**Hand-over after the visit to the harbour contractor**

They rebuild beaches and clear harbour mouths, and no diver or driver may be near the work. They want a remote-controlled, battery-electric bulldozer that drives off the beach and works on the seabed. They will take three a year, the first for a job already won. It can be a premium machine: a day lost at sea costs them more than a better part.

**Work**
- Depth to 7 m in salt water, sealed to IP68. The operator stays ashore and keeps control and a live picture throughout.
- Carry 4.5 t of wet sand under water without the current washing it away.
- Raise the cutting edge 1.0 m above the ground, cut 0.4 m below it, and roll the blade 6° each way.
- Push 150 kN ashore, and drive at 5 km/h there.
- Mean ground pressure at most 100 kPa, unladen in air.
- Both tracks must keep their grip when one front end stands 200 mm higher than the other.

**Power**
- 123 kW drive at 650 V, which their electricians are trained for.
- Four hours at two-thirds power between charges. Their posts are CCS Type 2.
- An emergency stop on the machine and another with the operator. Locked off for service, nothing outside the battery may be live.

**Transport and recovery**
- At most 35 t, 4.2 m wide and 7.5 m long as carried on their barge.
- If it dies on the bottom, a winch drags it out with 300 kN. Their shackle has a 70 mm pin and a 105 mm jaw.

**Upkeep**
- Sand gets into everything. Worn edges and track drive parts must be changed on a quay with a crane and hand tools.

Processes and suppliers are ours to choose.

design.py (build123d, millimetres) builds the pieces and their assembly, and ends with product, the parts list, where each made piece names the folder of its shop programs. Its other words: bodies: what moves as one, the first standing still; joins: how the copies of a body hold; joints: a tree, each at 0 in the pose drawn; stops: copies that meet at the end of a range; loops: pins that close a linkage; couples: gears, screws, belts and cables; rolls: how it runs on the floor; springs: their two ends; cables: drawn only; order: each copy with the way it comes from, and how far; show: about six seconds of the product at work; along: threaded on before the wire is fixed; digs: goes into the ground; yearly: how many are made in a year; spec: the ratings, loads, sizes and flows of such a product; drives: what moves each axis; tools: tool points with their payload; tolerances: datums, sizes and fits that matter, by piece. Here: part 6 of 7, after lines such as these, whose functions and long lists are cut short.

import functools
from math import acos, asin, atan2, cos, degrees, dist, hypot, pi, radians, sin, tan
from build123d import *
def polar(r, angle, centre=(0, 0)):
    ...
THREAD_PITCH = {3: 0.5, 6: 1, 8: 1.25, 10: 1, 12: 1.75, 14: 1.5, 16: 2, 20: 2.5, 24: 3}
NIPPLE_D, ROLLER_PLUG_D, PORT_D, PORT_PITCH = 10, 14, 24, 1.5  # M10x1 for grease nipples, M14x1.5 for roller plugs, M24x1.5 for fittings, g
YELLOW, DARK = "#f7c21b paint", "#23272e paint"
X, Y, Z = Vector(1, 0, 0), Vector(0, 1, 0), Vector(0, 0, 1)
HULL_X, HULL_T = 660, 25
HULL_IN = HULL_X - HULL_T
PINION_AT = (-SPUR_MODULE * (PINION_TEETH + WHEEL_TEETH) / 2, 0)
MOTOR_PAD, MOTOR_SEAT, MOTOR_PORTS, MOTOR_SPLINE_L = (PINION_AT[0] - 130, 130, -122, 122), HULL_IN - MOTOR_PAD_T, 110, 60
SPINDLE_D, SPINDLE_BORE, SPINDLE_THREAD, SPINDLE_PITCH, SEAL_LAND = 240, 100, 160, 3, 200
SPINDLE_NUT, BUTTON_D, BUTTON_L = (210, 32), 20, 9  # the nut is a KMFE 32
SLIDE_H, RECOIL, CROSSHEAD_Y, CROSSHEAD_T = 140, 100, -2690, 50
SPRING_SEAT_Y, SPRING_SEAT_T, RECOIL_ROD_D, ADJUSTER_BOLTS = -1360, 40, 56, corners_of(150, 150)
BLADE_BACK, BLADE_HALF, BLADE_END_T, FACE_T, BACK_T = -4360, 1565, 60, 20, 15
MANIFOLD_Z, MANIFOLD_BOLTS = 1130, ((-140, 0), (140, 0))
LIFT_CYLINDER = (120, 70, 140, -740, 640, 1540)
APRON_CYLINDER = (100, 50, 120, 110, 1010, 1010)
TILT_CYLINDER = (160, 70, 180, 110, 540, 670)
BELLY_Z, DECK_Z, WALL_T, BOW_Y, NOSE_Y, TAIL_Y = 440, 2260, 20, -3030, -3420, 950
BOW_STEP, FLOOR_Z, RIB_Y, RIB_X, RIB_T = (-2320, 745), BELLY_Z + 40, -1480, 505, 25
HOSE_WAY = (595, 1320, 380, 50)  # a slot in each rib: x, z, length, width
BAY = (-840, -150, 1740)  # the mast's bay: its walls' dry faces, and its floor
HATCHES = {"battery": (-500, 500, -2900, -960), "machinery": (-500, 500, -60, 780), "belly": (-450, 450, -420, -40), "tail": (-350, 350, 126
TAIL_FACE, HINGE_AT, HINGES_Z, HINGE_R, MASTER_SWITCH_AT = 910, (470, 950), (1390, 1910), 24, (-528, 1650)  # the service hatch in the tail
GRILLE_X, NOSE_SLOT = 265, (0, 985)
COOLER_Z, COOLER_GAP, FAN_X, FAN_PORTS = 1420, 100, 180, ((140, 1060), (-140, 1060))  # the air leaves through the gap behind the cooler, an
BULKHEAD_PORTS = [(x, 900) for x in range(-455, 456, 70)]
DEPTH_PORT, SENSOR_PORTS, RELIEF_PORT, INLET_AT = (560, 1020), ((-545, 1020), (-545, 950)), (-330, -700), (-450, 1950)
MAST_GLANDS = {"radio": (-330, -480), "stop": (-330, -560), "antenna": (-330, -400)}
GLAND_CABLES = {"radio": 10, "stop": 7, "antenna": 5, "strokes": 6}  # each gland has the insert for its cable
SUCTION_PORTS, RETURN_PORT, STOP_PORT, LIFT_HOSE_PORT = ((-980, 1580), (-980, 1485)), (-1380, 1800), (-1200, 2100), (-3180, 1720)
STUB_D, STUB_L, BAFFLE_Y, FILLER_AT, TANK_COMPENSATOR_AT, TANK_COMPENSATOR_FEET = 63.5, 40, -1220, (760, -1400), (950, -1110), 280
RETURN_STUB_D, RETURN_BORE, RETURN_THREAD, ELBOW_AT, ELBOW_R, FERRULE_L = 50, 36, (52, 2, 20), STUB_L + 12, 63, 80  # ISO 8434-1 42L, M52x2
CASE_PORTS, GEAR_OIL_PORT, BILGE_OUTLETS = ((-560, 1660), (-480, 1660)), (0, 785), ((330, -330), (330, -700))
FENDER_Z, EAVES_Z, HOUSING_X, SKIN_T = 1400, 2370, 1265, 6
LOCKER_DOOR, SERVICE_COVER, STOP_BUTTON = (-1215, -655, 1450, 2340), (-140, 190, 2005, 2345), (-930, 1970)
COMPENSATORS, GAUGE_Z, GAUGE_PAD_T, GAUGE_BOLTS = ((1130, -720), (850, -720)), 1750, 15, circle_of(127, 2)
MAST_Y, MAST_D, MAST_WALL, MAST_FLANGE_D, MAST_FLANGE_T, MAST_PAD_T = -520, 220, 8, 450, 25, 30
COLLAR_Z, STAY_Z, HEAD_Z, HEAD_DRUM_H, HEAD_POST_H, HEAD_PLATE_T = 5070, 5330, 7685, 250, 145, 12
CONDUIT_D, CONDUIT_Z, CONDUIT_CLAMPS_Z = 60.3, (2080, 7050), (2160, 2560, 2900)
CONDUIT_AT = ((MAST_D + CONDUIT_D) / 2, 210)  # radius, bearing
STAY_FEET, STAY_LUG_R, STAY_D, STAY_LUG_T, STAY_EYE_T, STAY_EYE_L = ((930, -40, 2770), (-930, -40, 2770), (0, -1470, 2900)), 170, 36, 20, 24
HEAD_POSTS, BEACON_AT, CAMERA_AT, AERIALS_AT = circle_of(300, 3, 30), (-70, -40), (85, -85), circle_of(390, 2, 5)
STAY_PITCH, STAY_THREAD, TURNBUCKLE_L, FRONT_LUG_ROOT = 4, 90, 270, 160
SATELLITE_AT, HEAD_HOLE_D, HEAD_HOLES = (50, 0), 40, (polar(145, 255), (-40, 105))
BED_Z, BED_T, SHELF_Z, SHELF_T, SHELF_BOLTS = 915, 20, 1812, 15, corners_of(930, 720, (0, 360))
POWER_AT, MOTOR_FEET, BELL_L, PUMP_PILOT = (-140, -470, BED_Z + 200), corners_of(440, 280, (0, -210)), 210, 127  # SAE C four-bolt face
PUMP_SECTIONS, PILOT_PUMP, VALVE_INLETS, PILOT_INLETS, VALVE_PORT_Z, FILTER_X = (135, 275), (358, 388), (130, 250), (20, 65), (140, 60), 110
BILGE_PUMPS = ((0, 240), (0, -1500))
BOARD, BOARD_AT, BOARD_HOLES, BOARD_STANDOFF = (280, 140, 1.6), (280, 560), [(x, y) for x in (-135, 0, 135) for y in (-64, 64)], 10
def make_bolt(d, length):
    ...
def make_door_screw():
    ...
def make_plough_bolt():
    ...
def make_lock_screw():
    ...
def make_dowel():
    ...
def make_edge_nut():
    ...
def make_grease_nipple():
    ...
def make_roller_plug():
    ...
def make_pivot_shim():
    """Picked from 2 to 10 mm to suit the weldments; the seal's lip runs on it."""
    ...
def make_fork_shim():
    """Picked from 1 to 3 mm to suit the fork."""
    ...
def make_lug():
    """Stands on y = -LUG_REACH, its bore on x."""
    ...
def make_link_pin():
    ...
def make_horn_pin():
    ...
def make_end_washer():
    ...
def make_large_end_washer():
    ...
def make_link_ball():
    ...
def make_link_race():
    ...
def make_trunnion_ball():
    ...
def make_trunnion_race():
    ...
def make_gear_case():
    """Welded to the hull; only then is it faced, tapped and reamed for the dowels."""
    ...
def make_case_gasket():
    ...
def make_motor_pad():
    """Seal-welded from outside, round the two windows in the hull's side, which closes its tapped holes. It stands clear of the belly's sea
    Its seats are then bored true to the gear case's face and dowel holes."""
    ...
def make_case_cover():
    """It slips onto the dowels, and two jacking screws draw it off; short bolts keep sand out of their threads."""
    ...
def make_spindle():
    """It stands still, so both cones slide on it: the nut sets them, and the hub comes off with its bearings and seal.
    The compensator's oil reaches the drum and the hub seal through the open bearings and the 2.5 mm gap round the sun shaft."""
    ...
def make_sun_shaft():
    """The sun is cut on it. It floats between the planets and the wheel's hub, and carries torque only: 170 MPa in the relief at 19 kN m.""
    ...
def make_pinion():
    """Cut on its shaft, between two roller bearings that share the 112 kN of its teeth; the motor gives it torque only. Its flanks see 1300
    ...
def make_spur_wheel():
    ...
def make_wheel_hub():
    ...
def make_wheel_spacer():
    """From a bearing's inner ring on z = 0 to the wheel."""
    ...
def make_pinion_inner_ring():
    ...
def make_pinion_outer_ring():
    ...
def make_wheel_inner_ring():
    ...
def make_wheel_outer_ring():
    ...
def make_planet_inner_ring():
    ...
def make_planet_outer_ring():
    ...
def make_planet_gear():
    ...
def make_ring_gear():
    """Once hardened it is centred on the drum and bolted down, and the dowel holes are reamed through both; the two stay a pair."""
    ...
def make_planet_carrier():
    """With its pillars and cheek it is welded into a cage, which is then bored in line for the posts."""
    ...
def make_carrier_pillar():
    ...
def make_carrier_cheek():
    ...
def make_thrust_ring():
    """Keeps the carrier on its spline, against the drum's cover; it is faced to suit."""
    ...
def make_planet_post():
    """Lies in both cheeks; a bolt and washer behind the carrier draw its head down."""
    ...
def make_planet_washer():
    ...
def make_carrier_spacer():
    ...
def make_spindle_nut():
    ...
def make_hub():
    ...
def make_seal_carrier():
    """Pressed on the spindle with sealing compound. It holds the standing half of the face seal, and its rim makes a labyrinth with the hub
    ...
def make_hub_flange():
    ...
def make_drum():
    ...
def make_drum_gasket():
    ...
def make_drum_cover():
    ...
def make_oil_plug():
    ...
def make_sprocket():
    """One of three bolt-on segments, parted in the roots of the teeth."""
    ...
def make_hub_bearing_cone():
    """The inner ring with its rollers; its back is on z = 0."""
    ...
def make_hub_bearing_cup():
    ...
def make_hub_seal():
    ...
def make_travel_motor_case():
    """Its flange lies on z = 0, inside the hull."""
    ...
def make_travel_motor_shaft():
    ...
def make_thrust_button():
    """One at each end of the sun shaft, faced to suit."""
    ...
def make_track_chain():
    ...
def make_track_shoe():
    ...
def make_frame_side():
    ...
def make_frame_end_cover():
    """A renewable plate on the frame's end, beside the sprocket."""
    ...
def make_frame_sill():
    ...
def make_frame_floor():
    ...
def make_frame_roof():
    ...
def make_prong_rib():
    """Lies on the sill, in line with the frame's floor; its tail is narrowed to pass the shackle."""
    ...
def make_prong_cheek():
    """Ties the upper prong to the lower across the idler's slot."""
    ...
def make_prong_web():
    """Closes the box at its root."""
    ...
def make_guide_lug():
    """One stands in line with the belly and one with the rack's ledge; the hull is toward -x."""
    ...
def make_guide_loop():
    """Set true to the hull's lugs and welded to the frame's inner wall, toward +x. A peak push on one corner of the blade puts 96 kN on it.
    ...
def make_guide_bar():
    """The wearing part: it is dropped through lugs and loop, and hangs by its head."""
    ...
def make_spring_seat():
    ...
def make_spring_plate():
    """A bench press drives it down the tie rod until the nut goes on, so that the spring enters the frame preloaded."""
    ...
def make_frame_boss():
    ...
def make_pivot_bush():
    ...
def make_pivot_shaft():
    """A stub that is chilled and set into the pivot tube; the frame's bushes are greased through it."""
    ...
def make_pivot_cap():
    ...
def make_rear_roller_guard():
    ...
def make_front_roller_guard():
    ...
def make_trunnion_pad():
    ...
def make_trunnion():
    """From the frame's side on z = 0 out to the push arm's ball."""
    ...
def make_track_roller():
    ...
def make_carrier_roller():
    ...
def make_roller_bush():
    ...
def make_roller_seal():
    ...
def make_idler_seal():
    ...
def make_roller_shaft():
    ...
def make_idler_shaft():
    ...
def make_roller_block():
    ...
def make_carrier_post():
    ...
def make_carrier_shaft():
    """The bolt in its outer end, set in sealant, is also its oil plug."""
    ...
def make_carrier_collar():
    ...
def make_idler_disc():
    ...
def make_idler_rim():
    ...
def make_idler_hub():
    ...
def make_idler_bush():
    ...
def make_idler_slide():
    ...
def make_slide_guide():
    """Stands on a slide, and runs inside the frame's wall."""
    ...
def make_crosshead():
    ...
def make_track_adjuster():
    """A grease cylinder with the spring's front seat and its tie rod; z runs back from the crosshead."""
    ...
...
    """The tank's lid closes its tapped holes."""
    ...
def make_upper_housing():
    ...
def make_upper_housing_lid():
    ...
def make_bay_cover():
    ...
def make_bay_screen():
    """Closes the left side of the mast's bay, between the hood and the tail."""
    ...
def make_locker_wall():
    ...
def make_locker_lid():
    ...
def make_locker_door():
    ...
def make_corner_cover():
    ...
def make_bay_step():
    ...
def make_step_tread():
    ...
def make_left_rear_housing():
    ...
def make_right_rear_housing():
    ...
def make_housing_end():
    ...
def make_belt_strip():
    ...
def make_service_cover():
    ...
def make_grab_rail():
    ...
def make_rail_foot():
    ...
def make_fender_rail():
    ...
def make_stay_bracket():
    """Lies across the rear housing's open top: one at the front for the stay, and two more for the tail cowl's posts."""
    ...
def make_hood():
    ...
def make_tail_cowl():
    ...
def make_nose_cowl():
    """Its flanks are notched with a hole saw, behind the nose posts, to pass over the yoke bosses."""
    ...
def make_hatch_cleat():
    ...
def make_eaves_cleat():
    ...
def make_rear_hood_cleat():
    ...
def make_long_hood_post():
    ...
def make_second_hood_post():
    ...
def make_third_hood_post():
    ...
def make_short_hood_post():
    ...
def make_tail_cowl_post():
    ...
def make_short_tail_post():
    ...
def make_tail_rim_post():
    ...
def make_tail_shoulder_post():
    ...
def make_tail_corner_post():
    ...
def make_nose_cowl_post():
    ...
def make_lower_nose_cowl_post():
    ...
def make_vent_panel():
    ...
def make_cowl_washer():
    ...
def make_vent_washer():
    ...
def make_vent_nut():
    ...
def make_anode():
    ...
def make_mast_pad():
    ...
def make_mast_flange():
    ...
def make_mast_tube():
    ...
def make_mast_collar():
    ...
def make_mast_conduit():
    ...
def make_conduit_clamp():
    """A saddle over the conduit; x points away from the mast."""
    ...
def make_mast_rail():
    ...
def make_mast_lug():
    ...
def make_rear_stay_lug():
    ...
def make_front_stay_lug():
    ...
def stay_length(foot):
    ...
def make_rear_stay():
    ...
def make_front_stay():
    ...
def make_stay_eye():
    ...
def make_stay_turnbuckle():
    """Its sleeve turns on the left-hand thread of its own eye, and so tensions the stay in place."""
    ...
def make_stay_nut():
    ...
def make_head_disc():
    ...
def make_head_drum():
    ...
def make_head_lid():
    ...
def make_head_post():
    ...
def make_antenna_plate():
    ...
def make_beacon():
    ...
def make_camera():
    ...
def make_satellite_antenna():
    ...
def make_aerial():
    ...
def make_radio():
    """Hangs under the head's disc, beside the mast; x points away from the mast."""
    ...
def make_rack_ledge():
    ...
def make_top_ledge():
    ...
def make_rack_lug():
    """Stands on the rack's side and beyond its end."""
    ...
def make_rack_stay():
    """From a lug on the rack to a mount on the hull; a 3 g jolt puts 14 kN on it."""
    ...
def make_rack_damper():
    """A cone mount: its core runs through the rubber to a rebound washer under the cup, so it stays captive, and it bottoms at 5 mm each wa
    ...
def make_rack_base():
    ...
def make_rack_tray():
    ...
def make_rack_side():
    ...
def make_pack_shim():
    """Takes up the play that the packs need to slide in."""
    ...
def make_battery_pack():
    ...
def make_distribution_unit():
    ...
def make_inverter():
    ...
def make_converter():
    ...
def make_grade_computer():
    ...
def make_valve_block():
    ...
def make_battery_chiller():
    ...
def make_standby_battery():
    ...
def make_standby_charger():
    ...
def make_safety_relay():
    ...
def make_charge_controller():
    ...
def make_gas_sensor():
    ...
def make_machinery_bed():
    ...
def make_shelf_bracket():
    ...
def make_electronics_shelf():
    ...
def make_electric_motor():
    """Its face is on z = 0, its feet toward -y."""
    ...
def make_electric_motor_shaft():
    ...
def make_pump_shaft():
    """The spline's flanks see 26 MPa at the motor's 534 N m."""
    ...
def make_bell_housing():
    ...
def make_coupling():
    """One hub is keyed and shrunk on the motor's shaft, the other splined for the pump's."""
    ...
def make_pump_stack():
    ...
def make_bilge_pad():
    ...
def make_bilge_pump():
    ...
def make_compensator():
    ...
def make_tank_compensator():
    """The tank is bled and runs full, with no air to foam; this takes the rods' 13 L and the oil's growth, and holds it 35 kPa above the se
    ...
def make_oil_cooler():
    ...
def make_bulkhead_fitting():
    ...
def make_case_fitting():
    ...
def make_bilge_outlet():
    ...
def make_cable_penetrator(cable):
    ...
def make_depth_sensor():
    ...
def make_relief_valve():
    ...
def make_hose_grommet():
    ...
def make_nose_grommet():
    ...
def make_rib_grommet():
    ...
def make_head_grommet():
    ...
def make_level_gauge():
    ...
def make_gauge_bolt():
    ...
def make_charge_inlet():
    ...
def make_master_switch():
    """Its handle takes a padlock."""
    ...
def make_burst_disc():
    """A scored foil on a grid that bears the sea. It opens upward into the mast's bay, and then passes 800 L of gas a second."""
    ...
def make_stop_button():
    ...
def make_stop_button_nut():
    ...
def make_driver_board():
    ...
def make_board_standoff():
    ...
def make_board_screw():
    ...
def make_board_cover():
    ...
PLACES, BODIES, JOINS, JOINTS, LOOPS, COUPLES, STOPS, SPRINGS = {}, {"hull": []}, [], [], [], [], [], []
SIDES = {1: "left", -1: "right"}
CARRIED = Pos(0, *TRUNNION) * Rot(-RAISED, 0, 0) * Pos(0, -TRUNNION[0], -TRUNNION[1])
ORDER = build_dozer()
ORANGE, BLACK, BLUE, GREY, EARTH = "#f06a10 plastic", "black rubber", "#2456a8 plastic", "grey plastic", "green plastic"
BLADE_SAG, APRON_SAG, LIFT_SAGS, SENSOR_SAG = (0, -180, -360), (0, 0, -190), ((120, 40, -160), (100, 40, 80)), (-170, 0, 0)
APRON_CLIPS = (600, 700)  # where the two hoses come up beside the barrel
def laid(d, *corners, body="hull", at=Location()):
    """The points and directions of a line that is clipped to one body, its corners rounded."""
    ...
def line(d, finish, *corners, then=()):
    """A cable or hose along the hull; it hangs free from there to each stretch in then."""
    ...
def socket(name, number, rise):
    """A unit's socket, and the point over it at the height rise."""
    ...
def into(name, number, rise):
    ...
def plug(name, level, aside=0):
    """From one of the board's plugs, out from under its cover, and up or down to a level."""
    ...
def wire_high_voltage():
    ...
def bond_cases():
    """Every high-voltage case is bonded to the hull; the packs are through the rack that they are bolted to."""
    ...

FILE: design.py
def wire_controls():
    behind = HATCHES["machinery"][3] + 25

    def over_the_edge(name, number, level):
        """From a unit at the shelf's rear edge, down behind it."""
        start = socket(name, number, 2000)
        return [*start, (start[0][0], behind, 2000), (start[0][0], behind, level)]

    line(10, BLACK, *socket("Converter", 1, 2010), *into("Standby charger", 2, 2010))
    line(10, BLACK, *plug("supply", 2030), *into("Standby charger", 3, 2030))

    def to_switch(aside, up):
        x, z = MASTER_SWITCH_AT[0] + aside, MASTER_SWITCH_AT[1] + up
        return [(x, behind, z), (x, TAIL_FACE + WALL_T - 50, z)]

    line(6, "red plastic", *over_the_edge("Standby charger", 0, MASTER_SWITCH_AT[1] + 18), *to_switch(15, 18))
    line(6, "red plastic", *to_switch(15, -18)[::-1], (MASTER_SWITCH_AT[0] + 15, behind, 1215), (250, behind, 1215), *into("Standby battery", 0, 1215))
    line(6, BLACK, *over_the_edge("Standby charger", 1, 1235), (500, behind, 1235), *into("Standby battery", 1, 1235))
    line(7, GREY, *socket("Charge controller", 3, 1945), (-260, 28, 1945), (-545, 28, 1945), (-545, 120, 1945), (-545, 120, MASTER_SWITCH_AT[1]), *to_switch(-17, 0))
    line(6, GREY, *socket("Gas sensor", 0, 1925), *into("Charge controller", 4, 1925))
    line(9, GREY, *plug("safety", 2050), *into("Safety relay", 3, 2050))
    line(7, GREY, *socket("Safety relay", 2, 2090), *into("Inverter", 4, 2090))
    line(7, GREY, *plug("computer", 1940), *into("Grade computer", 1, 1940))
    line(7, GREY, *plug("contactors", 2060), (-100, 360, 2060), *into("Distribution unit", 10, 2060))
    line(7, GREY, *plug("inverter", 2050), *into("Inverter", 3, 2050))
    line(10, GREY, *plug("valves", 1680), *into("Valve block", 17, 1680))
    pump_top = FLOOR_Z + WALL_T + 170
    aft, fore = (y for _, y in BILGE_PUMPS)
    line(7, BLACK, *plug("aft bilge", 1695), (0, aft + 32, 1695), (0, aft + 32, pump_top))
    line(7, BLACK, *plug("fore bilge", 1720), (90, 0, 1720), (80, -100, 1670), (70, -820, 1670), (70, -820, 740), (32, fore, 740), (32, fore, pump_top))
    line(22, BLACK, (0, aft, pump_top + 25), (0, aft, 1550), (40, -200, 1550), (*BILGE_OUTLETS[0], 1590), (*BILGE_OUTLETS[0], BAY[2] - 45))
    line(22, BLACK, (0, fore, pump_top + 25), (0, fore, 780), (110, -910, 780), (110, -910, 1640), (*BILGE_OUTLETS[1], 1630), (*BILGE_OUTLETS[1], BAY[2] - 45))
    line(GLAND_CABLES["stop"], GREY, *over_the_edge("Safety relay", 0, 1760), (-500, 300, 1760), (-540, 0, 1620), (-560, STOP_PORT[0], 1620), (-560, *STOP_PORT), (-1000, *STOP_PORT), (-1120, *STOP_BUTTON), (51 - HOUSING_X, *STOP_BUTTON))
    line(6, GREY, *plug("depth", 1170), (HOSE_WAY[0], 700, 1170), (HOSE_WAY[0], -2600, 1170), (DEPTH_PORT[0], -2800, DEPTH_PORT[1]), (DEPTH_PORT[0], BOW_Y + WALL_T + 90, DEPTH_PORT[1]))
    for s, hand in SIDES.items():
        line(6, GREY, *plug(f"{hand} speed", 1740), (s * 420, 345, 1740), (s * 420, 345, 655), (s * 175, 345, 655), (s * 175, PINION_AT[0] + MOTOR_PORTS, 655))

    on_mast = lambda spot, z: (spot[0], spot[1] + MAST_Y, z)
    conduit, radio = polar(*CONDUIT_AT), polar(150, CONDUIT_AT[1])
    lid = HEAD_Z + HEAD_PLATE_T + HEAD_DRUM_H

    def up_the_mast(name, level, bearing):
        gland, lane = MAST_GLANDS[name], polar(12, bearing, conduit)
        return [(*gland, level), (*gland, 1870), on_mast(lane, 1990), on_mast(lane, CONDUIT_Z[1] + 70)]

    def into_radio(aside):
        return [on_mast(polar(aside, CONDUIT_AT[1] + 90, radio), HEAD_Z - drop) for drop in (420, 340)]

    line(GLAND_CABLES["radio"], BLACK, *plug("mast", 1785), (120, 80, 1785), (100, -60, 1620), (20, -300, 1620), *up_the_mast("radio", 1620, 180), *into_radio(0))
    line(GLAND_CABLES["stop"], GREY, *over_the_edge("Safety relay", 1, 1783), (-20, 80, 1783), (-20, -80, 1600), (-20, -400, 1600), *up_the_mast("stop", 1600, 300), *into_radio(-45))
    coax = [*socket("Grade computer", 0, 1960), (18, 430, 1960), (18, 380, 1880), (18, -100, 1880), (18, -100, 1680), (18, -250, 1680), *up_the_mast("antenna", 1650, 60)]
    for k, device in enumerate((BEACON_AT, CAMERA_AT, SATELLITE_AT, *AERIALS_AT)):
        start, riser, hole = (polar(7, 72 * k, centre) for centre in (polar(45, CONDUIT_AT[1] + 90, radio), *HEAD_HOLES))
        level, loop = lid - 60 - 15 * k, HEAD_Z - 560 - 8 * k
        feed = [*coax, on_mast(riser, HEAD_Z - 440)] if device == SATELLITE_AT else [on_mast(start, HEAD_Z - 340), on_mast(start, loop), on_mast(riser, loop)]
        onward = [(device, level), (device, lid)] if k < 2 else [(hole, level), (hole, lid + 100), (device, lid + 100), (device, lid + HEAD_PLATE_T + HEAD_POST_H)]
        line(GLAND_CABLES["antenna"], BLACK, *feed, *(on_mast(*point) for point in [(riser, level), *onward]))


def pipe_hull():
    pump_x, (_, pump_y, pump_z) = [POWER_AT[0] + BELL_L + z for z in PUMP_SECTIONS], POWER_AT
    for x, port in zip(pump_x, SUCTION_PORTS):  # a hose of 63 bore for each pump: 0.9 m/s at 165 L/min
        line(76, BLACK, (HULL_IN - STUB_L, *port), (x, *port), (x, pump_y, port[1]), (x, pump_y, pump_z + 135))
    for x, inlet in zip(pump_x, VALVE_INLETS):
        line(28, BLACK, (x, pump_y + 100, pump_z), (x, pump_y + 130, pump_z), then=[laid(28, (inlet, -125, BED_Z + 140), (inlet, -95, BED_Z + 140))])
    for z, inlet in zip(PILOT_PUMP, PILOT_INLETS):  # pilot oil for the spools and brakes, and the load signal
        x, low, lane = POWER_AT[0] + BELL_L + z, BED_Z + VALVE_PORT_Z[1], z - 560
        line(12, BLACK, (x, pump_y + 75, pump_z), (x, lane - 80, pump_z), (x, lane, low), (inlet, lane, low), (inlet, -95, low))
    for s, (x, z) in zip(SIDES, FAN_PORTS):  # to the fans and back
        beside, level, port = s * HOSE_WAY[0], 1205, BED_Z + VALVE_PORT_Z[0]
        line(16, BLACK, (x, BOW_Y + 45, z), (x, BOW_Y + 95, z), (x, BOW_Y + 95, level), (beside, BOW_Y + 95, level), (beside, 20, level), (s * 450, 20, level), (s * 450, 20, port), (s * 315, 20, port))
    ferrule = Vector(HULL_IN - ELBOW_AT - ELBOW_R, RETURN_PORT[0] + ELBOW_R + FERRULE_L - 30, RETURN_PORT[1])
    line(50, BLACK, *socket("Valve block", 23, 1540), (445, -250, 1560), (445, -700, 1650), (445, -900, 1665), ferrule + 140 * Y, ferrule)
    for s, numbers in ((1, (22, 21, 20, 19)), (-1, (12, 13, 14, 15))):
        for number, (d, x, z) in zip(numbers, ((32, 330, 575), (32, 285, 655), (12, 240, 655), (16, 200, 655))):  # two working lines, brake, case drain
            rise = socket("Valve block", number, 1265)
            line(d, BLACK, *rise, (s * x, 275, 1265), (s * x, 275, z), (s * x, PINION_AT[0] + MOTOR_PORTS, z))
        for lane, (x, z) in enumerate(BULKHEAD_PORTS[::-s][:7]):
            beside, level = s * HOSE_WAY[0], 1235 + 33 * lane
            end = [(beside, -300, level), *into("Valve block", 11 - lane if s > 0 else lane, level)] if lane < 6 else [(beside, 220, level), *into("Battery chiller", 3 + 2 * s, level)]
            line(25 if lane < 2 else 20, BLACK if lane < 6 else BLUE, (x, BOW_Y + 45, z), (x, BOW_Y + 130, z), (x, BOW_Y + 130, level), (beside, BOW_Y + 130, level), *end)
    for s, can, port, y in zip(SIDES, reversed(COMPENSATORS), CASE_PORTS, (190, 150)):
        line(10, BLACK, (*can, FENDER_Z + 425), (*can, FENDER_Z + 480), (can[0], port[0], FENDER_Z + 480), (can[0], *port), (HULL_X + 40, *port))
        line(10, BLACK, (HULL_X - 45, *port), (540 - 20 * s, *port), (540 - 20 * s, -200, 1520), (520 - 20 * s, y, 1480), (440, y, 1000), (440, y, 790), (s * 480, *GEAR_OIL_PORT), (s * (HULL_IN - 40), *GEAR_OIL_PORT))


def pipe_blade():
    mouth, port_z, slot_z, back = BOW_Y - 40, BULKHEAD_PORTS[0][1], NOSE_SLOT[1], BLADE_BACK + 50
    on_blade = lambda d, *corners: laid(d, *corners, body="blade", at=CARRIED)
    handed = lambda s, sag: (s * sag[0], *sag[1:])

    def on_barrel(d, name, *corners):
        kind = name.split()[-1].capitalize()
        return laid(d, *corners, body=f"{name} barrel", at=PLACES[f"{kind} barrel"][name.startswith("right")])

    for s, hand in SIDES.items():
        xs = [x for x, _ in BULKHEAD_PORTS[::-s]]
        for k, (_, r, z) in enumerate(cylinder_ports(LIFT_CYLINDER)):
            y, high = LIFT_HOSE_PORT[0] + 18 - 36 * k, LIFT_HOSE_PORT[1]
            line(25, YELLOW, (xs[k], mouth, port_z), (xs[k], y, port_z), (s * 490, y, 1120), (s * 490, y, high), (s * (HULL_X + 10), y, high),
                 then=[handed(s, LIFT_SAGS[k]), on_barrel(25, f"{hand} lift", (0, r + 80, z * 0.7), (0, r + 80, z), (0, r, z))])
        for k in range(3):
            x = s * (100 - 40 * k)
            line(20, BLACK, (xs[2 + k], mouth, port_z), (xs[2 + k], mouth - 110, port_z), (x, NOSE_Y + 80, slot_z), (x, NOSE_Y - 50, slot_z), (x, NOSE_Y - 80, slot_z - 50),
                 then=[BLADE_SAG, on_blade(16, (x, back, MANIFOLD_Z - 60), (x, back, MANIFOLD_Z - 40))])
        for k in range(2):
            low, header = MANIFOLD_Z - 20 + 40 * k, BOW_Y - COOLER_GAP - 35 - 35 * k
            line(20, (BLACK, BLUE)[k], (xs[5 + k], mouth, port_z), (xs[5 + k], header, port_z), (s * 330, header, 1070), (s * 330, header, 1150))
            _, r, z = cylinder_ports(APRON_CYLINDER)[k]
            line(16, BLACK, then=[on_blade(16, (s * 120, back + 10, low), (s * (1470 - 30 * k), back + 10, low), (s * (1470 - 30 * k), back + 110, low - 90)),
                                  APRON_SAG, on_barrel(16, f"{hand} apron", (-s * 110, -40, APRON_CLIPS[k]), (-s * 110, r + 55, APRON_CLIPS[k]), (-s * 110, r + 55, z), (0, r + 55, z), (0, r, z))])
            if s < 0:
                _, r, z = cylinder_ports(TILT_CYLINDER)[k]
                line(16, BLACK, then=[on_blade(16, (-120, back - 15, low), (-1400 - 90 * k, back - 15, low), (-1400 - 90 * k, back - 15, 760)),
                                      on_barrel(16, "tilt", (110, r + 65, z), (0, r + 65, z), (0, r, z))])
    # The two fan motors lie in series
    motors = BOW_Y - COOLER_GAP - 212
    for s, (x, z) in zip(SIDES, FAN_PORTS):
        line(16, BLACK, (x, mouth, z), (x, motors, z), (s * FAN_X, motors, z + 150), (s * FAN_X, motors, COOLER_Z - 45))
    line(16, BLACK, (FAN_X - 45, motors, COOLER_Z), (45 - FAN_X, motors, COOLER_Z))
    # The stroke sensors share a bus: one branch to the right lift cylinder and on across the bow to the left one, one over the blade to the tilt and apron cylinders
    ((x, upper), (_, lower)), (y, high) = SENSOR_PORTS, LIFT_HOSE_PORT
    inside = lambda k, z: [*plug("strokes", 1170 + k, -k), (-HOSE_WAY[0], 830, 1170 + k), (-HOSE_WAY[0], -2600, 1170 + k), (x, -2800, z)]
    to_sensor = lambda aside, z: [(aside, 170, -400), (aside, 130, z), (0, 110, z), (0, 70, z)]
    line(GLAND_CABLES["strokes"], BLACK, *inside(3.2, upper), (x, y, upper), (x, y, high + 25), (-HULL_X - 10, y, high + 25), then=[handed(-1, LIFT_SAGS[0]), on_barrel(6, "right lift", *to_sensor(30, -610))])
    across = laid(6, (-HULL_X - 10, y + 8, high + 25), (x, y + 8, high + 25), (x, BOW_Y - 6, high + 25), (-x, BOW_Y - 6, high + 25), (-x, y, high + 25), (HULL_X + 10, y, high + 25))
    line(6, BLACK, then=[on_barrel(6, "right lift", *to_sensor(40, -630)[::-1]), handed(-1, LIFT_SAGS[0]), across, LIFT_SAGS[0], on_barrel(6, "left lift", *to_sensor(-30, -610))])
    line(GLAND_CABLES["strokes"], BLACK, *inside(-3.2, lower), (x, y - 90, lower), (-135, NOSE_Y + 60, slot_z), (-135, NOSE_Y - 50, slot_z), (-135, NOSE_Y - 80, slot_z - 50),
         then=[BLADE_SAG, on_blade(6, (-135, back, MANIFOLD_Z - 110), (-135, back, MANIFOLD_Z - 70), (-1350, back, MANIFOLD_Z - 70), (-1350, back, 860)), on_barrel(6, "tilt", (130, 0, 140), (TILT_CYLINDER[2] / 2, 0, 140))])
    line(6, BLACK, then=[on_barrel(6, "tilt", (TILT_CYLINDER[2] / 2, 0, 170), (130, 0, 170)), handed(-1, SENSOR_SAG), on_barrel(6, "right apron", (130, 0, 800), (APRON_CYLINDER[2] / 2, 0, 800))])
    line(6, BLACK, then=[on_barrel(6, "tilt", (TILT_CYLINDER[2] / 2, 0, 200), (130, 0, 200)),
                         on_blade(6, (-1320, back + 25, 860), (-1320, back + 25, MANIFOLD_Z - 55), (1400, back + 25, MANIFOLD_Z - 55), (1400, back + 110, MANIFOLD_Z - 130)),
                         APRON_SAG, on_barrel(6, "left apron", (-130, 0, 800), (-APRON_CYLINDER[2] / 2, 0, 800))])


wire_high_voltage()
bond_cases()
wire_controls()
pipe_hull()
pipe_blade()


def copies(name, piece):
    return [place * piece for place in PLACES[name]]


if __name__ == "__main__":
    assembly = Compound(children=[
        *copies("Right hull side", make_right_hull_side()),  # Right hull side
        *copies("Belly plate", make_belly_plate()),  # Belly plate
        *copies("Bow plate", make_bow_plate()),  # Bow plate
        *copies("Tail plate", make_tail_plate()),  # Tail plate
        *copies("Bay plate", make_bay_plate()),  # Bay plate
        *copies("Equalizer saddle", make_equalizer_saddle()),  # Equalizer saddle
        *copies("Tow gusset", make_tow_gusset()),  # Tow gusset
        *copies("Motor pad", make_motor_pad()),  # Motor pad
        *copies("Machinery bed", make_machinery_bed()),  # Machinery bed
        *copies("Left hull side", make_left_hull_side()),  # Left hull side
        *copies("Bilge pad", make_bilge_pad()),  # Bilge pad
        *copies("Tank stub", make_tank_stub()),  # Tank stub
        *copies("Pivot tube", make_pivot_tube()),  # Pivot tube
        *copies("Rack ledge", make_rack_ledge()),  # Rack ledge
        *copies("Hull rib", make_hull_rib()),  # Hull rib

        *copies("Chin cleat", make_chin_cleat()),  # Chin cleat
        *copies("Shelf bracket", make_shelf_bracket()),  # Shelf bracket
        *copies("Pivot boss", make_pivot_boss()),  # Pivot boss
        *copies("Yoke boss", make_yoke_boss()),  # Yoke boss
        *copies("Yoke strap", make_yoke_strap()),  # Yoke strap
        *copies("Gear case", make_gear_case()),  # Gear case
        *copies("Fore deck", make_fore_deck()),  # Fore deck
        *copies("Battery hatch frame", make_battery_hatch_frame()),  # Battery hatch frame
        *copies("Aft deck", make_aft_deck()),  # Aft deck
        *copies("Machinery hatch frame", make_machinery_hatch_frame()),  # Machinery hatch frame
        *copies("Belly hatch frame", make_belly_hatch_frame()),  # Belly hatch frame
        *copies("Cooler rail", make_cooler_rail()),  # Cooler rail
        *copies("Nose cowl post", make_nose_cowl_post()),  # Nose cowl post
        *copies("Lower nose cowl post", make_lower_nose_cowl_post()),  # Lower nose cowl post
        *copies("Nose post", make_nose_post()),  # Nose post
        *copies("Nose plate", make_nose_plate()),  # Nose plate
        *copies("Tow eye", make_tow_eye()),  # Tow eye
        *copies("Tow wing", make_tow_wing()),  # Tow wing
        *copies("Mast pad", make_mast_pad()),  # Mast pad
        *copies("Inlet pad", make_inlet_pad()),  # Inlet pad
        *copies("Door frame", make_door_frame()),  # Door frame
        *copies("Fender bracket", make_fender_bracket()),  # Fender bracket
        *copies("Left fender", make_left_fender()),  # Left fender
        *copies("Left rear housing", make_left_rear_housing()),  # Left rear housing
        *copies("Housing end", make_housing_end()),  # Housing end
        *copies("Belt strip", make_belt_strip()),  # Belt strip
        *copies("Stay bracket", make_stay_bracket()),  # Stay bracket
        *copies("Rear stay lug", make_rear_stay_lug()),  # Rear stay lug
        *copies("Eaves cleat", make_eaves_cleat()),  # Eaves cleat
        *copies("Tail shoulder post", make_tail_shoulder_post()),  # Tail shoulder post
        *copies("Tail corner post", make_tail_corner_post()),  # Tail corner post
        *copies("Right fender", make_right_fender()),  # Right fender
        *copies("Right rear housing", make_right_rear_housing()),  # Right rear housing
        *copies("Rail foot", make_rail_foot()),  # Rail foot
        *copies("Grab rail", make_grab_rail()),  # Grab rail
        *copies("Tank baffle", make_tank_baffle()),  # Tank baffle
        *copies("Tank wall", make_tank_wall()),  # Tank wall
        *copies("Gauge pad", make_gauge_pad()),  # Gauge pad
        *copies("Plug boss", make_plug_boss()),  # Plug boss
        *copies("Bay screen", make_bay_screen()),  # Bay screen
        *copies("Tank lid", make_tank_lid()),  # Tank lid
        *copies("Compensator pad", make_compensator_pad()),  # Compensator pad
        *copies("Upper housing", make_upper_housing()),  # Upper housing
        *copies("Locker wall", make_locker_wall()),  # Locker wall
        *copies("Upper housing lid", make_upper_housing_lid()),  # Upper housing lid
        *copies("Locker lid", make_locker_lid()),  # Locker lid
        *copies("Bay cover", make_bay_cover()),  # Bay cover
        *copies("Rear hood cleat", make_rear_hood_cleat()),  # Rear hood cleat
        *copies("Bay step", make_bay_step()),  # Bay step
        *copies("Step tread", make_step_tread()),  # Step tread
        *copies("Fender rail", make_fender_rail()),  # Fender rail
        *copies("Pivot shaft", make_pivot_shaft()),  # Pivot shaft
        *copies("Pivot bush", make_pivot_bush()),  # Pivot bush
        *copies("Pivot seal", make_pivot_seal()),  # Pivot seal
        *copies("Bulkhead fitting", make_bulkhead_fitting()),  # Bulkhead fitting
        *copies("Bilge outlet", make_bilge_outlet()),  # Bilge outlet
        *copies("Case fitting", make_case_fitting()),  # Case fitting
        *copies("Oil plug", make_oil_plug()),  # Oil plug
        *copies("Depth sensor", make_depth_sensor()),  # Depth sensor
        *copies("Cable penetrator 5 mm", make_cable_penetrator(5)),  # Cable penetrator 5 mm
        *copies("Cable penetrator 6 mm", make_cable_penetrator(6)),  # Cable penetrator 6 mm
        *copies("Cable penetrator 7 mm", make_cable_penetrator(7)),  # Cable penetrator 7 mm
        *copies("Cable penetrator 10 mm", make_cable_penetrator(10)),  # Cable penetrator 10 mm
        *copies("Guide lug", make_guide_lug()),  # Guide lug
        *copies("Guide loop", make_guide_loop()),  # Guide loop
        *copies("Guide bar", make_guide_bar()),  # Guide bar
        *copies("Prong rib", make_prong_rib()),  # Prong rib
        *copies("Prong web", make_prong_web()),  # Prong web
        *copies("Prong cheek", make_prong_cheek()),  # Prong cheek
        *copies("Seal carrier", make_seal_carrier()),  # Seal carrier
        *copies("Eye pad", make_eye_pad()),  # Eye pad
        *copies("Bit seat", make_bit_seat()),  # Bit seat
        *copies("Bit gusset", make_bit_gusset()),  # Bit gusset
        *copies("Apron lip", make_apron_lip()),  # Apron lip
        *copies("Apron rib", make_apron_rib()),  # Apron rib
        *copies("Return stub", make_return_stub()),  # Return stub
        *copies("Return hose end", make_return_hose_end()),  # Return hose end
        *copies("Top ledge", make_top_ledge()),  # Top ledge
        *copies("Rack lug", make_rack_lug()),  # Rack lug
        *copies("Rack stay", make_rack_stay()),  # Rack stay
        *copies("Tail hatch frame", make_tail_hatch_frame()),  # Tail hatch frame
        *copies("Tail hatch gasket", make_tail_hatch_gasket()),  # Tail hatch gasket
        *copies("Tail hatch", make_tail_hatch()),  # Tail hatch
        *copies("Hinge lug", make_hinge_lug()),  # Hinge lug
        *copies("Hinge arm", make_hinge_arm()),  # Hinge arm
        *copies("Hinge screw", make_hinge_screw()),  # Hinge screw
        *copies("Master switch", make_master_switch()),  # Master switch
        *copies("Burst disc", make_burst_disc()),  # Burst disc
        *copies("Gas sensor", make_gas_sensor()),  # Gas sensor
        *copies("Relief valve", make_relief_valve()),  # Relief valve
        *copies("Nose grommet", make_nose_grommet()),  # Nose grommet
        *copies("Hose grommet", make_hose_grommet()),  # Hose grommet
        *copies("Rib grommet", make_rib_grommet()),  # Rib grommet
        *copies("Oil cooler", make_oil_cooler()),  # Oil cooler
        *copies("Bolt M12x25", make_bolt(12, 25)),  # Bolt M12x25
        *copies("Charge inlet", make_charge_inlet()),  # Charge inlet
        *copies("Level gauge", make_level_gauge()),  # Level gauge
        *copies("Gauge bolt", make_gauge_bolt()),  # Gauge bolt
        *copies("Compensator", make_compensator()),  # Compensator
        *copies("Tank compensator", make_tank_compensator()),  # Tank compensator
        *copies("Chin guard", make_chin_guard()),  # Chin guard
        *copies("Bolt M16x35", make_bolt(16, 35)),  # Bolt M16x35
        *copies("Anode", make_anode()),  # Anode
        *copies("Grille", make_grille()),  # Grille
        *copies("Bolt M8x16", make_bolt(8, 16)),  # Bolt M8x16
        *copies("Thrust button", make_thrust_button()),  # Thrust button
        *copies("Wheel outer ring", make_wheel_outer_ring()),  # Wheel outer ring
        *copies("Pinion outer ring", make_pinion_outer_ring()),  # Pinion outer ring
        *copies("Pinion", make_pinion()),  # Pinion
        *copies("Pinion inner ring", make_pinion_inner_ring()),  # Pinion inner ring
        *copies("Wheel hub", make_wheel_hub()),  # Wheel hub
        *copies("Spur wheel", make_spur_wheel()),  # Spur wheel
        *copies("Wheel spacer", make_wheel_spacer()),  # Wheel spacer
        *copies("Wheel inner ring", make_wheel_inner_ring()),  # Wheel inner ring
        *copies("Dowel", make_dowel()),  # Dowel
        *copies("Case gasket", make_case_gasket()),  # Case gasket
        *copies("Case cover", make_case_cover()),  # Case cover
        *copies("Spindle", make_spindle()),  # Spindle
        *copies("Bolt M24x90", make_bolt(24, 90)),  # Bolt M24x90
        *copies("Travel motor case", make_travel_motor_case()),  # Travel motor case
        *copies("Travel motor shaft", make_travel_motor_shaft()),  # Travel motor shaft
        *copies("Bolt M20x45", make_bolt(20, 45)),  # Bolt M20x45
        *copies("Bolt M20x40", make_bolt(20, 40)),  # Bolt M20x40
        *copies("Hub", make_hub()),  # Hub
        *copies("Hub flange", make_hub_flange()),  # Hub flange
        *copies("Drum", make_drum()),  # Drum
        *copies("Hub bearing cup", make_hub_bearing_cup()),  # Hub bearing cup
        *copies("Hub bearing cone", make_hub_bearing_cone()),  # Hub bearing cone
        *copies("Hub seal", make_hub_seal()),  # Hub seal
        *copies("Spindle nut", make_spindle_nut()),  # Spindle nut
        *copies("Carrier spacer", make_carrier_spacer()),  # Carrier spacer
        *copies("Planet carrier", make_planet_carrier()),  # Planet carrier
        *copies("Carrier pillar", make_carrier_pillar()),  # Carrier pillar
        *copies("Carrier cheek", make_carrier_cheek()),  # Carrier cheek
        *copies("Thrust ring", make_thrust_ring()),  # Thrust ring
        *copies("Planet gear", make_planet_gear()),  # Planet gear
        *copies("Planet outer ring", make_planet_outer_ring()),  # Planet outer ring
        *copies("Planet inner ring", make_planet_inner_ring()),  # Planet inner ring
        *copies("Planet washer", make_planet_washer()),  # Planet washer
        *copies("Planet post", make_planet_post()),  # Planet post
        *copies("End washer", make_end_washer()),  # End washer
        *copies("Sun shaft", make_sun_shaft()),  # Sun shaft
        *copies("Drum gasket", make_drum_gasket()),  # Drum gasket
        *copies("Ring gear", make_ring_gear()),  # Ring gear
        *copies("Drum cover", make_drum_cover()),  # Drum cover
        *copies("Bolt M16x220", make_bolt(16, 220)),  # Bolt M16x220
        *copies("Bilge pump", make_bilge_pump()),  # Bilge pump
        *copies("Bolt M8x12", make_bolt(8, 12)),  # Bolt M8x12
        *copies("Electric motor", make_electric_motor()),  # Electric motor
        *copies("Electric motor shaft", make_electric_motor_shaft()),  # Electric motor shaft
        *copies("Coupling", make_coupling()),  # Coupling
        *copies("Bell housing", make_bell_housing()),  # Bell housing
        *copies("Bolt M12x30", make_bolt(12, 30)),  # Bolt M12x30
        *copies("Pump stack", make_pump_stack()),  # Pump stack
        *copies("Pump shaft", make_pump_shaft()),  # Pump shaft
        *copies("Bolt M16x40", make_bolt(16, 40)),  # Bolt M16x40
        *copies("Electronics shelf", make_electronics_shelf()),  # Electronics shelf
        *copies("Distribution unit", make_distribution_unit()),  # Distribution unit
        *copies("Inverter", make_inverter()),  # Inverter
        *copies("Converter", make_converter()),  # Converter
        *copies("Grade computer", make_grade_computer()),  # Grade computer
        *copies("Valve block", make_valve_block()),  # Valve block
        *copies("Battery chiller", make_battery_chiller()),  # Battery chiller
        *copies("Standby battery", make_standby_battery()),  # Standby battery
        *copies("Standby charger", make_standby_charger()),  # Standby charger
        *copies("Safety relay", make_safety_relay()),  # Safety relay
        *copies("Charge controller", make_charge_controller()),  # Charge controller
        *copies("Board standoff", make_board_standoff()),  # Board standoff
        *copies("Driver board", make_driver_board()),  # Driver board
        *copies("Board screw", make_board_screw()),  # Board screw
        *copies("Board cover", make_board_cover()),  # Board cover
        *copies("Rack damper", make_rack_damper()),  # Rack damper
        *copies("Rack base", make_rack_base()),  # Rack base
        *copies("Rack side", make_rack_side()),  # Rack side
        *copies("Rack tray", make_rack_tray()),  # Rack tray
        *copies("Battery pack", make_battery_pack()),  # Battery pack
        *copies("Pack shim", make_pack_shim()),  # Pack shim
        *copies("Battery hatch gasket", make_battery_hatch_gasket()),  # Battery hatch gasket
        *copies("Battery hatch", make_battery_hatch()),  # Battery hatch
        *copies("Hatch rib", make_hatch_rib()),  # Hatch rib
        *copies("Hatch cleat", make_hatch_cleat()),  # Hatch cleat
        *copies("Long hood post", make_long_hood_post()),  # Long hood post
        *copies("Second hood post", make_second_hood_post()),  # Second hood post
        *copies("Third hood post", make_third_hood_post()),  # Third hood post
        *copies("Short hood post", make_short_hood_post()),  # Short hood post
        *copies("Front stay lug", make_front_stay_lug()),  # Front stay lug
        *copies("Machinery hatch gasket", make_machinery_hatch_gasket()),  # Machinery hatch gasket
        *copies("Machinery hatch", make_machinery_hatch()),  # Machinery hatch
        *copies("Tail cowl post", make_tail_cowl_post()),  # Tail cowl post
        *copies("Short tail post", make_short_tail_post()),  # Short tail post
        *copies("Tail rim post", make_tail_rim_post()),  # Tail rim post
        *copies("Belly hatch gasket", make_belly_hatch_gasket()),  # Belly hatch gasket
        *copies("Belly hatch", make_belly_hatch()),  # Belly hatch
        *copies("Door gasket", make_door_gasket()),  # Door gasket
        *copies("Left door", make_left_door()),  # Left door
        *copies("Door rib", make_door_rib()),  # Door rib
        *copies("Door rail", make_door_rail()),  # Door rail
        *copies("Door tab", make_door_tab()),  # Door tab
        *copies("Door screw", make_door_screw()),  # Door screw
        *copies("Right door", make_right_door()),  # Right door
        *copies("Locker door", make_locker_door()),  # Locker door
        *copies("Stop button", make_stop_button()),  # Stop button
        *copies("Stop button nut", make_stop_button_nut()),  # Stop button nut
        *copies("Bolt M6x10", make_bolt(6, 10)),  # Bolt M6x10
        *copies("Service cover", make_service_cover()),  # Service cover
        *copies("Corner cover", make_corner_cover()),  # Corner cover
        *copies("Equalizer bar", make_equalizer_bar()),  # Equalizer bar
        *copies("Equalizer hub", make_equalizer_hub()),  # Equalizer hub
        *copies("Equalizer bush", make_equalizer_bush()),  # Equalizer bush
        *copies("Swing seal", make_swing_seal()),  # Swing seal
        *copies("Link race", make_link_race()),  # Link race
        *copies("Link ball", make_link_ball()),  # Link ball
        *copies("Pivot shim", make_pivot_shim()),  # Pivot shim
        *copies("Equalizer pin", make_equalizer_pin()),  # Equalizer pin
        *copies("Grease nipple", make_grease_nipple()),  # Grease nipple
        *copies("Frame floor", make_frame_floor()),  # Frame floor
        *copies("Spring seat", make_spring_seat()),  # Spring seat
        *copies("Frame side", make_frame_side()),  # Frame side
        *copies("Frame roof", make_frame_roof()),  # Frame roof
        *copies("Frame boss", make_frame_boss()),  # Frame boss
        *copies("Frame sill", make_frame_sill()),  # Frame sill
        *copies("Rear roller guard", make_rear_roller_guard()),  # Rear roller guard
        *copies("Front roller guard", make_front_roller_guard()),  # Front roller guard
        *copies("Shackle bracket", make_shackle_bracket()),  # Shackle bracket
        *copies("Trunnion pad", make_trunnion_pad()),  # Trunnion pad
        *copies("Trunnion", make_trunnion()),  # Trunnion
        *copies("Carrier post", make_carrier_post()),  # Carrier post
        *copies("Frame end cover", make_frame_end_cover()),  # Frame end cover
        *copies("Bolt M16x30", make_bolt(16, 30)),  # Bolt M16x30
        *copies("Track roller", make_track_roller()),  # Track roller
        *copies("Roller bush", make_roller_bush()),  # Roller bush
        *copies("Roller seal", make_roller_seal()),  # Roller seal
        *copies("Roller shaft", make_roller_shaft()),  # Roller shaft
        *copies("Roller block", make_roller_block()),  # Roller block
        *copies("Roller plug", make_roller_plug()),  # Roller plug
        *copies("Bolt M16x60", make_bolt(16, 60)),  # Bolt M16x60
        *copies("Idler hub", make_idler_hub()),  # Idler hub
        *copies("Idler disc", make_idler_disc()),  # Idler disc
        *copies("Idler rim", make_idler_rim()),  # Idler rim
        *copies("Idler bush", make_idler_bush()),  # Idler bush
        *copies("Idler seal", make_idler_seal()),  # Idler seal
        *copies("Idler shaft", make_idler_shaft()),  # Idler shaft
        *copies("Idler slide", make_idler_slide()),  # Idler slide
        *copies("Slide guide", make_slide_guide()),  # Slide guide
        *copies("Crosshead", make_crosshead()),  # Crosshead
        *copies("Bolt M16x70", make_bolt(16, 70)),  # Bolt M16x70
        *copies("Track adjuster", make_track_adjuster()),  # Track adjuster
        *copies("Inner recoil spring", make_inner_recoil_spring()),  # Inner recoil spring
        *copies("Recoil spring", make_recoil_spring()),  # Recoil spring
        *copies("Spring plate", make_spring_plate()),  # Spring plate
        *copies("Recoil nut", make_recoil_nut()),  # Recoil nut
        *copies("Carrier roller", make_carrier_roller()),  # Carrier roller
        *copies("Carrier shaft", make_carrier_shaft()),  # Carrier shaft
        *copies("Carrier collar", make_carrier_collar()),  # Carrier collar
        *copies("Pivot cap", make_pivot_cap()),  # Pivot cap
        *copies("Shackle plate", make_shackle_plate()),  # Shackle plate
        *copies("Link pin", make_link_pin()),  # Link pin
        *copies("Sprocket", make_sprocket()),  # Sprocket
        *copies("Bolt M24x100", make_bolt(24, 100)),  # Bolt M24x100
        *copies("Track chain", make_track_chain()),  # Track chain
        *copies("Track shoe", make_track_shoe()),  # Track shoe
        *copies("Arm tube", make_arm_tube()),  # Arm tube
        *copies("Arm cap", make_arm_cap()),  # Arm cap
        *copies("Arm head", make_arm_head()),  # Arm head
        *copies("Fixed arm eye", make_fixed_arm_eye()),  # Fixed arm eye
        *copies("Trunnion hood", make_trunnion_hood()),  # Trunnion hood
        *copies("Arm bracket", make_arm_bracket()),  # Arm bracket
        *copies("Arm step", make_arm_step()),  # Arm step
        *copies("Arm guard", make_arm_guard()),  # Arm guard
        *copies("Arm wear strip", make_arm_wear_strip()),  # Arm wear strip
        *copies("Lug", make_lug()),  # Lug
        *copies("Arm top strip", make_arm_top_strip()),  # Arm top strip
        *copies("Trunnion race", make_trunnion_race()),  # Trunnion race
        *copies("Trunnion ball", make_trunnion_ball()),  # Trunnion ball
        *copies("Race keeper", make_race_keeper()),  # Race keeper
        *copies("Large end washer", make_large_end_washer()),  # Large end washer
        *copies("Trunnion cover", make_trunnion_cover()),  # Trunnion cover
        *copies("Arm eye", make_arm_eye()),  # Arm eye
        *copies("Blade face", make_blade_face()),  # Blade face
        *copies("Blade rib", make_blade_rib()),  # Blade rib
        *copies("Blade back", make_blade_back()),  # Blade back
        *copies("Lip gusset", make_lip_gusset()),  # Lip gusset
        *copies("Blade crown", make_blade_crown()),  # Blade crown
        *copies("Blade end", make_blade_end()),  # Blade end
        *copies("Blade post", make_blade_post()),  # Blade post
        *copies("Post cap", make_post_cap()),  # Post cap
        *copies("Blade wing", make_blade_wing()),  # Blade wing
        *copies("Spill fin", make_spill_fin()),  # Spill fin
        *copies("Fin gusset", make_fin_gusset()),  # Fin gusset
        *copies("Apron pin seal", make_apron_pin_seal()),  # Apron pin seal
        *copies("Swing bush", make_swing_bush()),  # Swing bush
        *copies("Cutting edge", make_cutting_edge()),  # Cutting edge
        *copies("Left end bit", make_left_end_bit()),  # Left end bit
        *copies("Right end bit", make_right_end_bit()),  # Right end bit
        *copies("Plough bolt", make_plough_bolt()),  # Plough bolt
        *copies("Edge nut", make_edge_nut()),  # Edge nut
        *copies("Hose manifold", make_hose_manifold()),  # Hose manifold
        *copies("Fork shim", make_fork_shim()),  # Fork shim
        *copies("Diagonal strut", make_diagonal_strut()),  # Diagonal strut
        *copies("Lock screw", make_lock_screw()),  # Lock screw
        *copies("Brace bar", make_brace_bar()),  # Brace bar
        *copies("Brace eye", make_brace_eye()),  # Brace eye
        *copies("Tilt barrel", make_tilt_barrel()),  # Tilt barrel
        *copies("Tilt rod", make_tilt_rod()),  # Tilt rod
        *copies("Rod guard end", make_rod_guard_end()),  # Rod guard end
        *copies("Rod guard", make_rod_guard()),  # Rod guard
        *copies("Port guard", make_port_guard()),  # Port guard
        *copies("Brace cover", make_brace_cover()),  # Brace cover
        *copies("Bolt M12x20", make_bolt(12, 20)),  # Bolt M12x20
        *copies("Apron beam", make_apron_beam()),  # Apron beam
        *copies("Apron shell", make_apron_shell()),  # Apron shell
        *copies("Apron horn", make_apron_horn()),  # Apron horn
        *copies("Apron boss", make_apron_boss()),  # Apron boss
        *copies("Horn web", make_horn_web()),  # Horn web
        *copies("Horn pin", make_horn_pin()),  # Horn pin
        *copies("Cheek cap", make_cheek_cap()),  # Cheek cap
        *copies("Apron cheek", make_apron_cheek()),  # Apron cheek
        *copies("Cheek rib", make_cheek_rib()),  # Cheek rib
        *copies("Cheek pad", make_cheek_pad()),  # Cheek pad
        *copies("Cheek bead", make_cheek_bead()),  # Cheek bead
        *copies("Apron pin", make_apron_pin()),  # Apron pin
        *copies("Lift yoke", make_lift_yoke()),  # Lift yoke
        *copies("Yoke washer", make_yoke_washer()),  # Yoke washer
        *copies("Yoke cap", make_yoke_cap()),  # Yoke cap
        *copies("Lift barrel", make_lift_barrel()),  # Lift barrel
        *copies("Lift rod", make_lift_rod()),  # Lift rod
        *copies("Yoke bush", make_yoke_bush()),  # Yoke bush
        *copies("Yoke seal", make_yoke_seal()),  # Yoke seal
        *copies("Yoke pin", make_yoke_pin()),  # Yoke pin
        *copies("Apron barrel", make_apron_barrel()),  # Apron barrel
        *copies("Apron rod", make_apron_rod()),  # Apron rod
        *copies("Mast flange", make_mast_flange()),  # Mast flange
        *copies("Mast tube", make_mast_tube()),  # Mast tube
        *copies("Mast collar", make_mast_collar()),  # Mast collar
        *copies("Mast conduit", make_mast_conduit()),  # Mast conduit
        *copies("Conduit clamp", make_conduit_clamp()),  # Conduit clamp
        *copies("Mast rail", make_mast_rail()),  # Mast rail
        *copies("Mast lug", make_mast_lug()),  # Mast lug
        *copies("Head disc", make_head_disc()),  # Head disc
        *copies("Head drum", make_head_drum()),  # Head drum
        *copies("Head lid", make_head_lid()),  # Head lid
        *copies("Head post", make_head_post()),  # Head post
        *copies("Head grommet", make_head_grommet()),  # Head grommet
        *copies("Beacon", make_beacon()),  # Beacon
        *copies("Camera", make_camera()),  # Camera
        *copies("Antenna plate", make_antenna_plate()),  # Antenna plate
        *copies("Satellite antenna", make_satellite_antenna()),  # Satellite antenna
        *copies("Aerial", make_aerial()),  # Aerial
        *copies("Radio", make_radio()),  # Radio
        *copies("Tail cowl", make_tail_cowl()),  # Tail cowl
        *copies("Vent panel", make_vent_panel()),  # Vent panel
        *copies("Bolt M8x25", make_bolt(8, 25)),  # Bolt M8x25
        *copies("Vent washer", make_vent_washer()),  # Vent washer
        *copies("Vent nut", make_vent_nut()),  # Vent nut
        *copies("Hood", make_hood()),  # Hood
        *copies("Nose cowl", make_nose_cowl()),  # Nose cowl
        *copies("Cowl washer", make_cowl_washer()),  # Cowl washer
        *copies("Rear stay", make_rear_stay()),  # Rear stay
        *copies("Stay nut", make_stay_nut()),  # Stay nut
        *copies("Stay eye", make_stay_eye()),  # Stay eye
        *copies("Stay turnbuckle", make_stay_turnbuckle()),  # Stay turnbuckle
        *copies("Front stay", make_front_stay()),  # Front stay
    ])

S355, ALLOY, WEAR, CASE_STEEL, BRONZE = "structural steel S355", "alloy steel 42CrMo4", "wear steel 450 HB", "case-hardening steel 16MnCr5", "phosphor bronze"
JOINTING_SHEET = "card"


def made(material, finish, names, **more):
    return {name: {"folder": name.lower().replace(" ", "_"), "material": material, "finish": finish, **more} for name in names.split(", ")}


def bought(what, kilograms, finish="steel", material="steel", threads=()):
    return {"bought": what, "grams": round(1000 * kilograms), "finish": finish, "material": material, **({"threads": list(threads)} if threads else {})}


def thread(male, d, start, end, pitch=None):
    return {"male": male, "d": d, "pitch": pitch or THREAD_PITCH[d], "from": list(start), "to": list(end)}


def stud(d, length, pitch=None):
    return [thread(True, d, (0, 0, 0), (0, 0, -length), pitch)]


def stay_threads(foot):
    return [thread(True, STAY_D, (0, 0, s * stay_length(foot) / 2), (0, 0, s * (stay_length(foot) / 2 - STAY_THREAD)), STAY_PITCH) for s in SIDES]


LIFT_UNIT = "hydraulic cylinder 120/70 x 1215, trunnion collar, 210 bar, stroke sensor, seawater seals"
APRON_UNIT = "hydraulic cylinder 100/50 x 735, eye ends, 210 bar, stroke sensor, seawater seals"
TILT_UNIT = "hydraulic cylinder 160/70 x 265, eye ends, 210 bar, stroke sensor and load-holding valve, seawater seals"
TRAVEL_UNIT = "axial-piston gear motor 180/80 cm3, shifted by load, 400 bar, 5.3:1, with hollow splined output, spring-applied wet brake, speed pickup and O-ring on its pilot"
MOTOR_UNIT = "liquid-cooled permanent-magnet motor 650 V 123 kW, 2200 rpm, with resolver"
PUMP_UNIT = "tandem variable axial-piston pump 2 x 75 cm3, 400 bar, SAE C flange and C-C 17-tooth splined shaft, with power limiter and pilot pump, drained to its inlet"
ROD_END = SPRING_SEAT_Y + SPRING_SEAT_T - CROSSHEAD_Y

PIECES = {
    **made(S355, YELLOW, "Right hull side, Belly plate, Bow plate, Tail plate, Bay plate, Equalizer saddle, Tow gusset, Motor pad, Machinery bed, Left hull side"),
    **made(S355, YELLOW, "Bilge pad, Tank stub, Rack ledge, Hull rib, Chin cleat, Shelf bracket, Pivot boss, Yoke boss, Yoke strap, Gear case, Fore deck"),
    **made(S355, YELLOW, "Battery hatch frame, Aft deck, Machinery hatch frame, Belly hatch frame, Belly hatch, Cooler rail, Nose cowl post, Nose post"),
    **made(S355, YELLOW, "Nose plate, Mast pad, Inlet pad, Fender bracket, Left fender, Left rear housing, Housing end, Belt strip, Stay bracket, Rear stay lug"),
    **made(S355, YELLOW, "Right fender, Right rear housing, Grab rail, Tank wall, Gauge pad, Tank lid, Upper housing, Upper housing lid, Bay cover, Locker wall"),
    **made(S355, YELLOW, "Locker lid, Bay step, Step tread, Chin guard, Case cover, End washer, Hub, Hub flange, Drum, Drum cover, Battery hatch, Hatch rib"),
    **made(S355, YELLOW, "Long hood post, Short hood post, Front stay lug, Machinery hatch, Tail cowl post, Door rail, Locker door, Service cover, Corner cover"),
    **made(S355, YELLOW, "Frame floor, Spring seat, Frame roof, Frame boss, Frame sill, Rear roller guard, Front roller guard, Trunnion pad, Lug, Carrier post"),

    **made(S355, YELLOW, "Roller block, Idler hub, Spring plate, Idler slide, Slide guide, Crosshead, Carrier collar, Pivot cap, Arm tube, Arm cap, Arm head"),
    **made(S355, YELLOW, "Fixed arm eye, Trunnion hood, Arm bracket, Arm step, Arm guard, Arm wear strip, Race keeper, Large end washer, Trunnion cover, Arm eye"),
    **made(S355, YELLOW, "Blade rib, Blade back, Blade crown, Blade end, Blade post, Post cap, Blade wing, Spill fin, Fin gusset, Diagonal strut, Brace bar, Brace eye"),
    **made(S355, YELLOW, "Rod guard end, Rod guard, Brace cover, Apron beam, Apron shell, Apron horn, Apron boss, Horn web, Cheek cap, Apron cheek, Cheek rib"),
    **made(S355, YELLOW, "Cheek pad, Yoke cap, Mast flange, Mast tube, Mast collar, Mast conduit, Mast rail, Mast lug, Head disc, Head drum"),
    **made(S355, YELLOW, "Head lid, Pivot tube, Tow wing, Tank baffle, Compensator pad, Equalizer hub, Shackle plate, Shackle bracket, Lip gusset"),
    **made(S355, YELLOW, "Second hood post, Third hood post, Short tail post, Tail rim post, Tail shoulder post, Tail corner post, Lower nose cowl post"),
    **made(S355, YELLOW, "Hatch cleat, Eaves cleat, Rear hood cleat, Rail foot, Fender rail, Conduit clamp, Frame end cover, Cheek bead, Arm top strip, Port guard"),
    **made(S355, YELLOW, "Guide lug, Prong rib, Prong web, Prong cheek, Seal carrier, Bit seat, Bit gusset, Apron rib, Top ledge, Plug boss, Bay screen, Tail hatch frame, Tail hatch, Hinge lug, Hinge arm"),
    **made(S355, DARK, "Tow eye, Door frame, Left door, Door rib, Door tab, Right door, Head post, Antenna plate"),
    **made(BRONZE, "bronze", "Pivot bush, Thrust button, Thrust ring, Yoke bush, Equalizer bush, Roller bush, Idler bush, Swing bush"),
    **made(S355, "#dfa226 paint", "Grille, Vent panel"),
    **made(CASE_STEEL, "steel", "Pinion, Spur wheel, Planet gear, Sun shaft"),
    **made(JOINTING_SHEET, "green plastic", "Case gasket, Drum gasket"),
    **made(ALLOY, YELLOW, "Spindle, Ring gear, Trunnion, Track roller, Carrier roller, Carrier shaft, Roller shaft, Idler shaft, Lift yoke"),
    **made(ALLOY, "steel", "Wheel hub, Planet carrier"),
    **made(WEAR, "#4a3a2a paint", "Sprocket, Cutting edge, Left end bit, Right end bit"),
    **made(S355, "steel", "Carrier spacer, Carrier pillar, Carrier cheek, Wheel spacer, Planet washer"),
    **made("stainless steel 316", "steel", "Pivot shim, Fork shim, Yoke washer"),
    **made(ALLOY, "ground steel", "Planet post, Pivot shaft"),
    **made(S355, "grey paint", "Bell housing, Electronics shelf, Rack base, Rack side, Rack tray, Rack lug, Rack stay"),
    **made("FR4", "green plastic", "Driver board"),
    **made("aluminium 5052-H32", "aluminium", "Board cover"),
    **made(S355, "zinc steel", "Pack shim"),
    **made("rubber EPDM", "black rubber", "Battery hatch gasket, Machinery hatch gasket, Belly hatch gasket, Tail hatch gasket, Door gasket"),
    **made(WEAR, YELLOW, "Equalizer bar, Frame side, Idler disc, Idler rim, Apron lip, Guide loop, Guide bar, Eye pad"),
    **made(ALLOY, "zinc steel", "Link pin, Horn pin"),
    **made(ALLOY, YELLOW, "Apron pin, Yoke pin, Equalizer pin"),
    **made("spring steel", "black paint", "Recoil spring, Inner recoil spring"),
    **made(ALLOY, "#2b2b2c paint", "Track shoe"),
    **made(S355, "#8a4524 paint", "Blade face"),
    **made("ASA", YELLOW, "Tail cowl, Hood, Nose cowl"),
    **made(S355, YELLOW, "Rear stay", threads=stay_threads(STAY_FEET[0])),
    **made(S355, YELLOW, "Front stay", threads=stay_threads(STAY_FEET[2])),
    **{name: {"bought": "ISO4017 " + name.split()[1], "finish": YELLOW} for name in PLACES if name.startswith("Bolt ")},
    "Door screw": {"bought": "ISO10642 M12x30", "finish": DARK},
    "Board screw": {"bought": "ISO7045 M3x6"},
    "Edge nut": {"bought": "ISO4032 M20"},
    "Vent nut": {"bought": "ISO4032 M8"},
    "Lock screw": {"bought": "ISO4026 M16x30"},
    "Dowel": bought("hardened dowel pin ISO 8734, 20 m6 x 60", 0.15, "ground steel"),
    "Stay nut": bought("thin hexagon nut ISO 4035 M36", 0.22, YELLOW, threads=[thread(False, STAY_D, (0, 0, 0), (0, 0, 18), STAY_PITCH)]),
    "Gauge bolt": bought("hollow bolt M12x28 with seals", 0.03, threads=stud(12, 28)),
    "Relief valve": bought("enclosure relief valve M24x1.5, opens outward at 15 kPa", 0.2, material="stainless steel 316", threads=stud(PORT_D, 20, PORT_PITCH)),
    "Hose grommet": bought("rubber grommet for a 90 mm hole", 0.06, "black rubber", "rubber EPDM"),
    "Head grommet": bought("rubber grommet for a 40 mm hole", 0.014, "black rubber", "rubber EPDM"),
    "Nose grommet": bought("oblong rubber grommet for a 70 mm slot", 0.1, "black rubber", "rubber EPDM"),
    "Rib grommet": bought("oblong rubber grommet for a 50 mm slot", 0.14, "black rubber", "rubber EPDM"),
    "Cowl washer": bought("extra large washer ISO 7094, 13.5 x 44 x 4", 0.043, YELLOW),
    "Vent washer": bought("large washer ISO 7093, 8.4 x 24 x 2", 0.006),
    "Plough bolt": bought("countersunk socket bolt M20x70, 10.9", 0.2, threads=[thread(True, 20, (0, 0, -20), (0, 0, -70))]),
    "Recoil nut": bought("hexagon lock nut M56", 1.4, threads=[thread(False, RECOIL_ROD_D, (0, 0, 0), (0, 0, 45), 5.5)]),
    "Spindle nut": bought("bearing lock nut KMFE 32, M160x3, with locking screw", 3.4, threads=[thread(False, SPINDLE_THREAD, (0, 0, 0), (0, 0, SPINDLE_NUT[1]), SPINDLE_PITCH)]),
    "Board standoff": bought("male-female hexagon standoff M3 x 10 + 6", 0.002, "brass", "brass", stud(3, 6) + [thread(False, 3, (0, 0, BOARD_STANDOFF), (0, 0, BOARD_STANDOFF - 7))]),
    "Oil plug": bought("screw plug DIN 908 M24x1.5 with bonded seal", 0.08, YELLOW, threads=stud(PORT_D, 16, PORT_PITCH)),
    "Stay eye": bought("tie rod eye M36, female", 1.9, YELLOW, threads=[thread(False, STAY_D, (0, 0, STAY_EYE_L + 60), (0, 0, STAY_EYE_L - 20), STAY_PITCH)]),
    "Stay turnbuckle": bought("turnbuckle M36 with left-hand eye end", 4, YELLOW, threads=[thread(False, STAY_D, (0, 0, TURNBUCKLE_L + 60), (0, 0, TURNBUCKLE_L - 20), STAY_PITCH)]),
    "Grease nipple": bought("grease nipple M10x1, DIN 71412 A, stainless", 0.006, material="stainless steel 316", threads=stud(NIPPLE_D, 5.5)),
    "Roller plug": bought("screw plug DIN 908 M14x1.5 with sealing ring", 0.018, YELLOW, threads=stud(ROLLER_PLUG_D, 12)),
    "Pinion inner ring": bought("cylindrical roller bearing NJ 2215, 75 x 130 x 31", 0.45, "ground steel"),
    "Pinion outer ring": bought("cylindrical roller bearing NJ 2215, 75 x 130 x 31", 1.2, "ground steel"),
